**Background**

A 24 kV indoor vacuum circuit breaker sits on a truck that is racked in and out of its cubicle. Each of its six contact arms needs a tulip contact: a round, sprung socket that stays on the arm and slides over a round fixed contact in the cubicle. It is joined and parted only with the breaker open, so it never breaks current.

**Goals**

- Carry 630 A at 50 Hz, losing no more than 7 W in service, with at most 1.5 A/mm² in any section of the conductor away from the contact points.
- Withstand 25 kA for 4 s and a 63 kA peak.
- Press on the fixed contact all the way round when it stands up to 0.5 mm off the arm's axis.
- Pull off the fixed contact at 50 to 150 N, and stay on the arm.
- Go onto the arm by hand with at most 200 N (a fitting aid is allowed), and come off on site with hand tools.
- Survive a hand's grip of 200 N across its diameter.

**Constraints**

- Volume: 60,000 a year.
- Fixed contact: silver-plated copper cylinder, 35 mm in diameter, with a chamfered tip. It runs 15 to 25 mm past the line of contact.
- Arm end: a neck 28 mm in diameter and just over 8 mm long, between a rounded 34 mm bead at the tip and a 35 mm shoulder. The shoulder may take the thrust of racking in.
- Room in the insulating contact box: 82 mm in diameter, 65 mm long.
- Mass: at most 0.7 kg.
- Surroundings: indoor air. The whole part is live; the box and the arm's sleeve insulate it. It surrounds the current of one phase. No sharp outer edges.

## Design

**Two round conductors that don't quite line up**

The socket has to bridge a 35 mm contact and a 28 mm neck whose axes may be 0.5 mm apart, and press on both all round. Withdrawal at 50 to 150 N with a friction of 0.2 means 250 to 750 N of total contact pressure at the mouth. At 1.5 A/mm², 630 A needs at least 420 mm² of copper.

The obvious candidate is one copper tube slotted into 24 spring tongues. To hold 420 mm² round the contact, its wall must be about 3.5 mm. In the length available a tongue can be about 48 mm long and 5 mm wide, which makes it 56 N/mm stiff. Even at the upper limit of 31 N a tongue, a 0.5 mm offset leaves 3 N on one side and 59 N on the other, and the current crowds to the tight side.

So I separate the two jobs. Loose copper fingers carry current, and soft springs wrapped round them press. Each finger touches the fixed contact with a front nose and the neck with a rear nose, the heel, and rocks between them. A light cage keeps the fingers spaced and stops them when nothing is plugged in.

**Twenty-four fingers in twelve notches**

I stand the fingers face to face in pairs at 30 degrees, each plate 3 mm thick and free to find its own seat. Twelve plates of 6 mm would have the same section, but each contact spot would carry 5.3 kA at the peak instead of 2.6 kA. The 2.6 mm slot that each finger needs would also be only 0.43 of the thickness, too slender for a punch; at 3 mm it is 0.87.

The material is half-hard copper ETP, silver plated to 10 µm. At 1.44 million fingers a year they are blanked from strip, then tumbled and polished. Blanking asks for one thickness and rounded corners. It also makes the cut edge the contact face, so the die must be close and the polish good.

From the mouth, the inner edge has a 45 degree ramp, a nose of 4.5 mm radius at a depth of 8.5 mm, a relieved web, and the heel from 46 to 54 mm. The web is 12.5 mm high, but away from the tips of the noses the narrowest copper runs diagonally from the slot's floor to the second spring seat: 6.8 mm. That is 20.4 mm² a finger and 490 mm² in all, or 1.3 A/mm². At 25 kA it is 51 A/mm², about 60 K in 4 s if no heat leaves.

**The cage sets the rest position**

Two stainless rings, 2 mm thick, have twelve notches 6.3 mm wide for the 6.0 mm pairs. The notch roots, at a radius of 25 mm, stop the fingers' inward travel. That sets free bores of 33.7 mm in front and 25.7 mm behind, so both conductors have to push the fingers out. The front ring sits in the fingers' slots with 0.3 mm of play each way and locates them lengthwise.

The ring's bore is 39 mm, which passes the fixed contact with 2 mm all round and leaves a band 5.5 mm wide under the notches. A 200 N grip spread over the springs centres 28.5 mm from the mouth, so the front ring takes 200 × 28 / 38 = 147 N: 0.318 × 147 × 22.25 = 1,040 N·mm on a section modulus of 10.1 mm³, or 103 MPa. A 200 N pinch on the two front springs alone puts about 245 N on that ring, or 172 MPa. The finger springs add about 14 MPa. Type 304 yields above 210 MPa. A 41 mm bore would leave a band of 4.5 mm, which would see over 260 MPa from the pinch alone.

At 120,000 a year the rings are pierced and blanked. Two turned posts with 36 mm between shoulders hold them apart, riveted over at both ends. Rings, posts and springs surround an alternating current, so all are austenitic stainless; magnetic steel would heat.

**Four springs, and the hooks that limit them**

Garter springs give nearly the same force at every finger, even off centre. One larger spring at each end would fit the room, but a single broken hook would then leave that end unpressed. I use two at each end.

Each is 1.2 mm hard-drawn 316 wire in 6 mm coils, 135 of them, at about 1.2 N/mm. It is 186 mm long free and 213.6 mm on the fingers, so it pulls 34 N at rest. With both conductors in place the tension is 38 to 43 N. A pair takes 2 sin 15° = 0.52 of that, so four springs put about 42 N on each finger: 20 N at the front nose and 22 N at the heel.

The loops at the ends are the weak place. At 43 N their nominal stress is about 590 MPa; at 67 N, reached once over the bead, it is about 910 MPa, and I estimate 1,130 MPa at the inner fibre against a strength of about 1,550 MPa. That is high, so each spring is stress relieved and pulled once to 241 mm before its load test. The springs come off a CNC wire former with open loops, which are linked and closed on the tulip. Each joint sits midway between two pairs, so coils bear on every finger.

**Over the bead, and staying there**

To pass the 34 mm bead the heels spread by 4.2 mm a side, and the fingers tip nearly 8 degrees about the front ring. The heel is square in front, to hold behind the bead, and has a 40 degree lead-in behind that opens to 34.1 mm. Pushed straight over the bead, it would take about 1 kN. A flatter lead-in would help, but the same slope bears on the arm's shoulder during racking and would climb it. I keep 40 degrees and supply a greased cone with a 1:10 taper, held on the arm's end and drawn out through the mouth afterwards. The 24 heels press with about 700 N in all; times the tangent of 2.9 degrees plus a friction angle of 5.7 to 11.3 degrees, that is 100 to 180 N.

For removal, both rear springs are unhooked with pliers. The front springs then tip the fingers until the slots stop them at about 10 degrees, with the heels open to about 36 mm, and the tulip slides off.

**Building it**

The posts go into the rear ring, the front ring goes on with its notches in line, and all four ends are riveted. On a stepped mandrel the fingers are pushed in radially, slots over the front ring, and held with a band. The two inner springs are wrapped, hooked and closed first, then the outer two. Last come the bore gauges, a return check on each finger, and withdrawal force and resistance on a test pin. Nothing is bought in finished.

**Against the brief**

- Current density: met, 1.3 A/mm² at the narrowest section away from the contact points. It passes 1.5 A/mm² only in the tips of the noses, within 3 mm of those points.
- Loss: to be tested. I estimate 8.5 µΩ with clean silver, or 3.4 W; I set the service limit at 15 µΩ, or 6 W.
- 25 kA for 4 s, 63 kA peak: missed on paper, and to be tested. My estimate puts the melting of a single contact spot at 2.4 to 2.6 kA, and each finger sees 2.6 kA, so there is no margin on paper. All four springs must press harder, up to the 31 N a nose that withdrawal allows; how hard has to be worked out and tested. That adds to the stress in the hooks and the push over the cone.
- 0.5 mm offset: met. The fingers on the tight side lift 1.15 mm off the front ring, with 2.8 mm of slot still on it; those on the slack side stay 0.4 mm clear of their stops, so they still press.
- Contact running 15 to 25 mm past its line: not yet shown. Its tip comes to 8.5 + 25 = 33.5 mm from the mouth at most, which leaves 12.5 mm before the heels for the arm's bead. The brief doesn't give the bead's length, so the buyer must be asked for it before release.
- Withdrawal: missed by 2 N with a well-greased contact, and to be tested. 24 × 20 N × 0.2 = 96 N, but a well-greased contact at 0.1 would give 48 N, just under the floor. The stronger springs must give at least 22 N here: 24 × 22 × 0.1 = 53 N.
- Staying on the arm: missed if only the heels are greased, and to be tested. The bead should hold over 700 N. Racking in peaks at an estimated 350 to 430 N, and the heels begin to ride up the shoulder at 385 to 470 N. That margin is thin, and is gone if only the heels are greased. Fitted with the rear springs unhooked, the heels need no lead-in, so their backs must stand square to the shoulder, though a press will then no longer fit them. The neck is barely longer than the heels, so a trial must show that square ones still swing in and out of it.
- Fitting by hand: 100 to 180 N over the cone with the softer springs, to be tested. Missed at 31 N a nose: up to 180 × 31 / 20 = 279 N, and 1,130 × 31 / 20 = 1,750 MPa in the hooks, above their strength. The tulip must go on as it comes off, with the rear springs unhooked, and they are hooked again once the heels stand over the neck. Even so, the hooks then carry 43 × 31 / 20 = 67 N all the time they are at work, and must be tested for it.
- Removal with hand tools: met, with pliers, for the sloping heels, which open to about 36 mm over the 34 mm bead; to be tried with square ones.
- Grip of 200 N: met for a hand round the whole length, about 120 MPa in the front ring against a yield of 210 MPa. A 200 N pinch on the two front springs alone brings 172 + 14 = 186 MPa, and up to 194 MPa with the stronger springs. The last is less than a tenth below yield, so the pinch is still to be tested: a bent ring can jam the fingers.
- Size: met, 74 mm by 59 mm at rest and 77 mm across with every finger lifted 1.5 mm, in a room of 82 mm by 65 mm.
- No sharp outer edges: to be inspected. The fingers' outer corners have radii of 0.5 to 0.8 mm and the rings' teeth 2 mm, but the blanked edges depend on the tumbling.
- Mass: met, about 0.6 kg of the 0.7 kg allowed, of which the fingers are 0.48 kg.
- Volume: stamping, turning and wire forming suit 60,000 a year; not costed.

**Welding fingers and climbing heels**

The model that follows, still pushed on over the cone, has the softer springs and the sloping heels. Both hold up release: a welded finger or a tulip shoved up the arm can arc at 24 kV.

design.py (build123d, millimetres) builds the pieces and their assembly, and ends with product, the parts list, where each made piece names the folder of its shop programs. Its other words: bodies: what moves as one, the first standing still; joins: how the copies of a body hold; joints: a tree, each at 0 in the pose drawn; holds_by: the pair that keeps a setting, or hand, or load; flexible: thin and springy; stops: copies that meet at the end of a range; order: each copy with the way it comes from, and how far; show: about six seconds of the product at work; stands: false if it is held, hung or bolted down; set: formed after fitting; bends: pressed aside as the other moves; part_of: the larger machine; in_place: wound, tied or threaded where it sits; yearly: how many are made in a year; spec: the ratings, loads, sizes and flows of such a product; turn: leaves its place by turning; tools: tool points with their payload.

FILE: design.py
"""Tulip contact, 630 A: 24 silvered fingers in a riveted cage, under four garter springs."""
from math import asin, atan, cos, degrees, hypot, pi, radians, sin, sqrt, tan

from build123d import *


# Radii count from the tulip's axis, depths (y) from its mouth, angles from +x upward.
LENGTH, OUTSIDE_D = 59, 74
AXIS_Z = OUTSIDE_D / 2
PAIRS, FIRST_PAIR = 12, 15
PAIR_ANGLES = [FIRST_PAIR + i * 360 / PAIRS for i in range(PAIRS)]

# Mates
CONTACT_D = 35          # the standard 630 A fixed contact
FRONT_BORE = 33.7       # tulip 35: 34 +0/-0.6 when free
NECK_D, BEAD_D = 28, 34     # the end of the contact arm: its shoulder and bead hold the rear noses
REAR_BORE = 25.7        # 26 +0/-0.6 when free, for that neck
# It is pushed on by hand (100 to 180 N) over the fitter's greased cone, taper 1:10 from 25 up to the bead, which
# then leaves through the mouth. The bare bead takes a press (about 1 kN): a flatter lead-in on the heels would
# also climb the arm's shoulder, which must stop the thrust of racking (up to 430 N).

# Support ring
RING_T, RING_D, RING_BORE = 2, 69, 39
FRONT_RING_Y, REAR_RING_Y = 17.5, 55.5
NOTCH_W, ROOT_R = 6.3, 25           # the notch roots are the fingers' inward stops
TOOTH_FILLET, ROOT_FILLET = 2, 0.5

# Post
POST_D, POST_R, POST_CHAMFER = 5, 28, 0.2
POST_ANGLES = (30, 210)
POST_L = REAR_RING_Y - FRONT_RING_Y - RING_T
TENON_D, TENON_HOLE = 3, 3.1
HEAD_D, HEAD_H, HEAD_FILLET = 5, 1, 0.8

# Garter spring: hard-drawn non-magnetic wire, 1.2 N/mm. Stretched from its free length it pulls 34 N at rest,
# 38 to 43 N at work (20 N on each front nose, 22 N on each heel) and 67 N once, over the bead.
WIRE, COIL_D = 1.2, 6
COILS = 135
COIL_R = (COIL_D - WIRE) / 2
GARTER_R = (OUTSIDE_D - COIL_D) / 2
SPRING_Y = (6, 14, 43, 51)
JOINT_ANGLES = (300,
                120,
                180, 330)           # each midway between two pairs, so that coils bear on every finger
HOOK_BEND, HOOK_LEG, HOOK_PLAY = 1.8, 1.4, 0.02
HOOK_OPEN, HOOK_WRAP = 180, 240     # the loops as formed, and as closed once they are linked
LOOP_R = hypot(2 * HOOK_BEND - COIL_R, HOOK_BEND)
HOOK_REACH = HOOK_BEND + HOOK_LEG + LOOP_R - WIRE / 2 - HOOK_PLAY       # last coil to where the hooks meet
JOINT_HALF = degrees(atan(HOOK_REACH / GARTER_R))
COIL_STEP = (360 - 2 * JOINT_HALF) / COILS
FREE_LENGTH = 186                   # unhooked and close wound, inside the hooks
STRETCH = 2 * pi * GARTER_R - FREE_LENGTH
FREE_STEP = COIL_STEP - degrees(STRETCH / GARTER_R) / COILS

# Finger: half-hard copper
FINGER_T, BACK_R, WEB_R = 3, 33.5, 21
NOSE_Y, NOSE_FILLET, RAMP_FILLET = 8.5, 4.5, 4
HEEL_FROM, HEEL_TO, HEEL_FILLET = 46, 54, 2     # the rear nose, which sits in the arm's neck
LEAD_IN = 40                        # the heel's ramp, which opens wider than the bead
SLOT_W = 2.6                        # straddles the front ring and holds the finger lengthwise
WEB_FILLET, CORNER_FILLET, LIP_FILLET, SLOT_FILLET = 2, 0.8, 0.5, 0.3
SEAT_D = 6.2
PRESS = 0.2
SEAT_R = GARTER_R + (SEAT_D - COIL_D) / 2 + PRESS

# Travel: a finger lifts off the front ring, and tips about it to open the rear
HEEL_Y = HEEL_FROM + HEEL_FILLET
LIFT = 1.5                          # 0.8 takes the fixed contact, the rest its misalignment
TIP_BEAD = degrees(asin((BEAD_D - REAR_BORE) / 2 / (HEEL_Y - FRONT_RING_Y)))


def corners(sketch, *points):
    """The vertices of a sketch that lie at these points."""
    return [sketch.vertices().sort_by_distance((*point, 0))[0] for point in points]


def make_finger():
    """x is the radius, y the depth."""
    tip_r = FRONT_BORE / 2 - NOSE_FILLET * (sqrt(2) - 1)       # where the two 45 degree ramps meet
    ramp, nose, throat = (tip_r + NOSE_Y, 0), (tip_r, NOSE_Y), (WEB_R, NOSE_Y + WEB_R - tip_r)
    web_end = (WEB_R, HEEL_FROM)
    lead = radians(LEAD_IN)
    heel_r = REAR_BORE / 2 + HEEL_FILLET * (1 - tan(pi / 4 + lead / 2))       # where the lead-in meets the heel's square face
    heel, lead_in = (heel_r, HEEL_FROM), (heel_r + (HEEL_TO - HEEL_FROM) * tan(lead), HEEL_TO)
    back_and_step = [(BACK_R, 0), (BACK_R, LENGTH), (ROOT_R, LENGTH), (ROOT_R, HEEL_TO)]
    with BuildPart() as finger:
        with BuildSketch() as outline:
            Polygon(*back_and_step, lead_in, heel, web_end, throat, nose, ramp, align=None)
            fillet(corners(outline, ramp), RAMP_FILLET)
            fillet(corners(outline, nose), NOSE_FILLET)
            fillet(corners(outline, throat, web_end), WEB_FILLET)
            fillet(corners(outline, heel), HEEL_FILLET)
            fillet(corners(outline, *back_and_step, lead_in), CORNER_FILLET)
            with Locations((WEB_R, FRONT_RING_Y + RING_T / 2)):
                Rectangle(2 * (ROOT_R - WEB_R), SLOT_W, mode=Mode.SUBTRACT)
            with Locations([(SEAT_R, y) for y in SPRING_Y]):
                Circle(SEAT_D / 2, mode=Mode.SUBTRACT)
            mouth, floor = [[(r, FRONT_RING_Y + (RING_T + side * SLOT_W) / 2) for side in (-1, 1)] for r in (WEB_R, ROOT_R)]
            lips = [(BACK_R, y + side * SEAT_D / 2) for y in SPRING_Y for side in (-1, 1)]
            fillet(corners(outline, *mouth, *lips), LIP_FILLET)
            fillet(corners(outline, *floor), SLOT_FILLET)
        extrude(amount=FINGER_T)
    return finger.part


def make_support_ring():
    with BuildPart() as ring:
        with BuildSketch() as outline:
            Circle(RING_D / 2)
            with PolarLocations(RING_D / 2, PAIRS, FIRST_PAIR):
                RectangleRounded(RING_D - 2 * ROOT_R, NOTCH_W, ROOT_FILLET, mode=Mode.SUBTRACT)
            fillet([v for v in outline.vertices() if Vector(v).length > BACK_R], TOOTH_FILLET)
            Circle(RING_BORE / 2, mode=Mode.SUBTRACT)
            with PolarLocations(POST_R, len(POST_ANGLES), POST_ANGLES[0]):
                Circle(TENON_HOLE / 2, mode=Mode.SUBTRACT)
        extrude(amount=RING_T)
    return ring.part


def make_post():
    """As riveted; z = 0 is its middle."""
    on_face = (Align.CENTER, Align.CENTER, Align.MIN)
    with BuildPart() as post:
        Cylinder(POST_D / 2, POST_L / 2, align=on_face)
        chamfer(post.edges().sort_by(Axis.Z)[-1], POST_CHAMFER)
        with Locations((0, 0, POST_L / 2)):
            Cylinder(TENON_D / 2, RING_T, align=on_face)
        with Locations((0, 0, POST_L / 2 + RING_T)):
            Cylinder(HEAD_D / 2, HEAD_H, align=on_face)
        fillet(post.edges().sort_by(Axis.Z)[-1], HEAD_FILLET)
        mirror(about=Plane.XY)
    return post.part


def coil_plane(turns, step=COIL_STEP):
    """Across the spring, so many coils from the first: x points outward, z along the spring."""
    outward = Vector(1, 0, 0).rotate(Axis.Z, 180 + (turns - COILS / 2) * step)
    return Plane(outward * GARTER_R, outward, outward.rotate(Axis.Z, 90))


def make_hook_line(step=COIL_STEP, wrap=HOOK_WRAP):
    """From the last coil the wire curls in, lifts, and loops over the spring's axis."""
    end = coil_plane(COILS, step)
    at = end.from_local_coords
    with BuildLine() as hook:
        curl = TangentArc(at((COIL_R, 0)), at((COIL_R - HOOK_BEND, HOOK_BEND)), tangent=end.y_dir)
        lift = TangentArc(curl @ 1, at((COIL_R - 2 * HOOK_BEND, HOOK_BEND, HOOK_BEND)), tangent=curl % 1)
        leg = Line(lift @ 1, lift @ 1 + end.z_dir * HOOK_LEG)
        across = (at((0, 0, HOOK_BEND)) - lift @ 1) * (1 - cos(radians(wrap)))
        TangentArc(leg @ 1, leg @ 1 + across + end.z_dir * LOOP_R * sin(radians(wrap)), tangent=end.z_dir)
    return hook.wire()


def make_garter_spring():
    """As fitted round z, wound right-handed, with its two hooks linked on +x."""
    outer, inner, next_outer = coil_plane(0), coil_plane(0.5), coil_plane(1)
    with BuildLine() as coil:       # two half circles for a turn of the helix
        half = TangentArc(outer.origin + outer.x_dir * COIL_R, inner.origin - inner.x_dir * COIL_R, tangent=outer.y_dir)
        TangentArc(half @ 1, next_outer.origin + next_outer.x_dir * COIL_R, tangent=half % 1)
    coils = [arc.rotate(Axis.Z, i * COIL_STEP) for i in range(COILS) for arc in coil.edges()]
    hook = make_hook_line()
    path = Wire([*hook.rotate(Axis.X, 180).edges(), *coils, *hook.edges()])
    with BuildPart() as spring:
        with BuildSketch(Plane(path @ 0, z_dir=path % 0)):
            Circle(WIRE / 2)
        sweep(path=path)
    return spring.part


def station(angle, radius=0, y=0):
    """A place on the tulip: x points outward, y along the axis, z round it."""
    return Pos(0, y, AXIS_Z) * Rot(0, -angle, 0) * Pos(radius, 0, 0)


if __name__ == "__main__":
    finger, ring, post, spring = make_finger(), make_support_ring(), make_post(), make_garter_spring()
    upright = Rot(90, 0, 0)
    assembly = Compound(children=[
        *[station(0, y=y + RING_T) * upright * ring for y in (FRONT_RING_Y, REAR_RING_Y)],  # Support ring
        *[station(angle, POST_R, REAR_RING_Y - POST_L / 2) * upright * post for angle in POST_ANGLES],  # Post
        *[station(angle) * Pos(0, 0, z) * finger for angle in PAIR_ANGLES for z in (-FINGER_T, 0)],  # Finger
        *[station(angle, y=y) * upright * spring for angle, y in zip(JOINT_ANGLES, SPRING_Y)],  # Garter spring
    ])

# Each pair rests on the roots of its two notches. The conductors lift and tip it; the springs bring it back.
PIVOTS = {n + 1: station(angle, (WEB_R + ROOT_R) / 2, FRONT_RING_Y) for n, angle in enumerate(PAIR_ANGLES)}
PLATES = {n: [f"Finger-{2 * n - 1}", f"Finger-{2 * n}"] for n in PIVOTS}
product = {
    "name": "Tulip contact, 630 A",
    "yearly": 60000,
    "part_of": "withdrawable vacuum circuit breaker",
    "stands": False,        # it hangs by its heels on the breaker's arm
    "pieces": {
        "Support ring": {"folder": "support_ring", "material": "stainless steel 304", "finish": "stainless steel"},
        "Post": {"folder": "post", "material": "stainless steel 304", "finish": "stainless steel", "set": True},
        "Finger": {"folder": "finger", "material": "copper ETP", "finish": "silver"},
        "Garter spring": {"folder": "garter_spring", "material": "stainless steel 316", "finish": "stainless steel",
                          "flexible": True, "set": True},       # made at its free length; its hooks are closed on the tulip
    },
    # The two plates of a pair aren't joined, and each settles by itself
    "bodies": {"cage": ["Support ring-1", "Support ring-2", "Post-1", "Post-2"], **{f"pair {n}": PLATES[n] for n in PIVOTS}},
    "joins": [[f"Post-{post}", f"Support ring-{ring}", "stake"] for post in (1, 2) for ring in (1, 2)],
    # Only the conductor and the springs end the outward travel; a lifted pair can also tip a little the other way
    "joints": [{"name": f"spread {n}", "type": "turn-slide", "on": "cage", "moves": f"pair {n}", "at": pivot.position,
                "axis": pivot.x_axis.direction, "about": -pivot.z_axis.direction,
                "range": {"slide": [0, LIFT], "turn": [0, TIP_BEAD]}, "holds_by": "load"} for n, pivot in PIVOTS.items()],
    "stops": [{"joint": f"spread {n}.{way}", "at": 0, "between": [PLATES[n][0], f"Support ring-{ring}"]}
              for n in PIVOTS for way, ring in (("slide", 1), ("turn", 2))],
    "bends": [[f"Garter spring-{s + 1}", plate] for s in range(len(SPRING_Y)) for n in PIVOTS for plate in PLATES[n]],
    # A mandrel and a band hold the fingers until the springs are on
    "order": [
        {"put": ["Support ring-2"]},
        {"put": ["Post-1", "Post-2"], "from": [0, -1, 0], "travel": 15},
        {"put": ["Support ring-1"], "from": [0, -1, 0], "travel": 15},
        *[{"put": [plate], "from": pivot.x_axis.direction, "travel": 25} for n, pivot in PIVOTS.items() for plate in PLATES[n]],
        *[{"put": [f"Garter spring-{s}"], "in_place": "opened"} for s in (2, 3, 1, 4)],     # laid round, stretched, hooked
    ],
    # The conductors open it to its full lift, and the springs shut it
    "show": [{"move": {f"spread {n}.slide": lift for n in PIVOTS}, "seconds": 2.5} for lift in (LIFT, 0)],
    "spec": {"volts": 24000, "amps": 630, "hz": 50, "ka": 25, "bil_kv": 125, "watts_lost": 6, "grams": 620,
             "size": [OUTSIDE_D, LENGTH, OUTSIDE_D],
             "mates": [["Finger-1", f"tulip {CONTACT_D}", [0, 0, AXIS_Z], [0, -1, 0]],
                       ["Finger-1", f"arm neck {NECK_D}", [0, HEEL_TO, AXIS_Z], [0, 1, 0]]],
             # With both rear springs unhooked by pliers, the front ones tip the heels clear of the bead and it slides off;
             # the slots stop on the front ring at 10 degrees, with the tails still in their notches.
             "swap": {"pull": [0, -1, 0], "grip": "Finger-1", "release": ["Garter spring-3", "Garter spring-4"],
                      "live": False, "tools": True}},
}
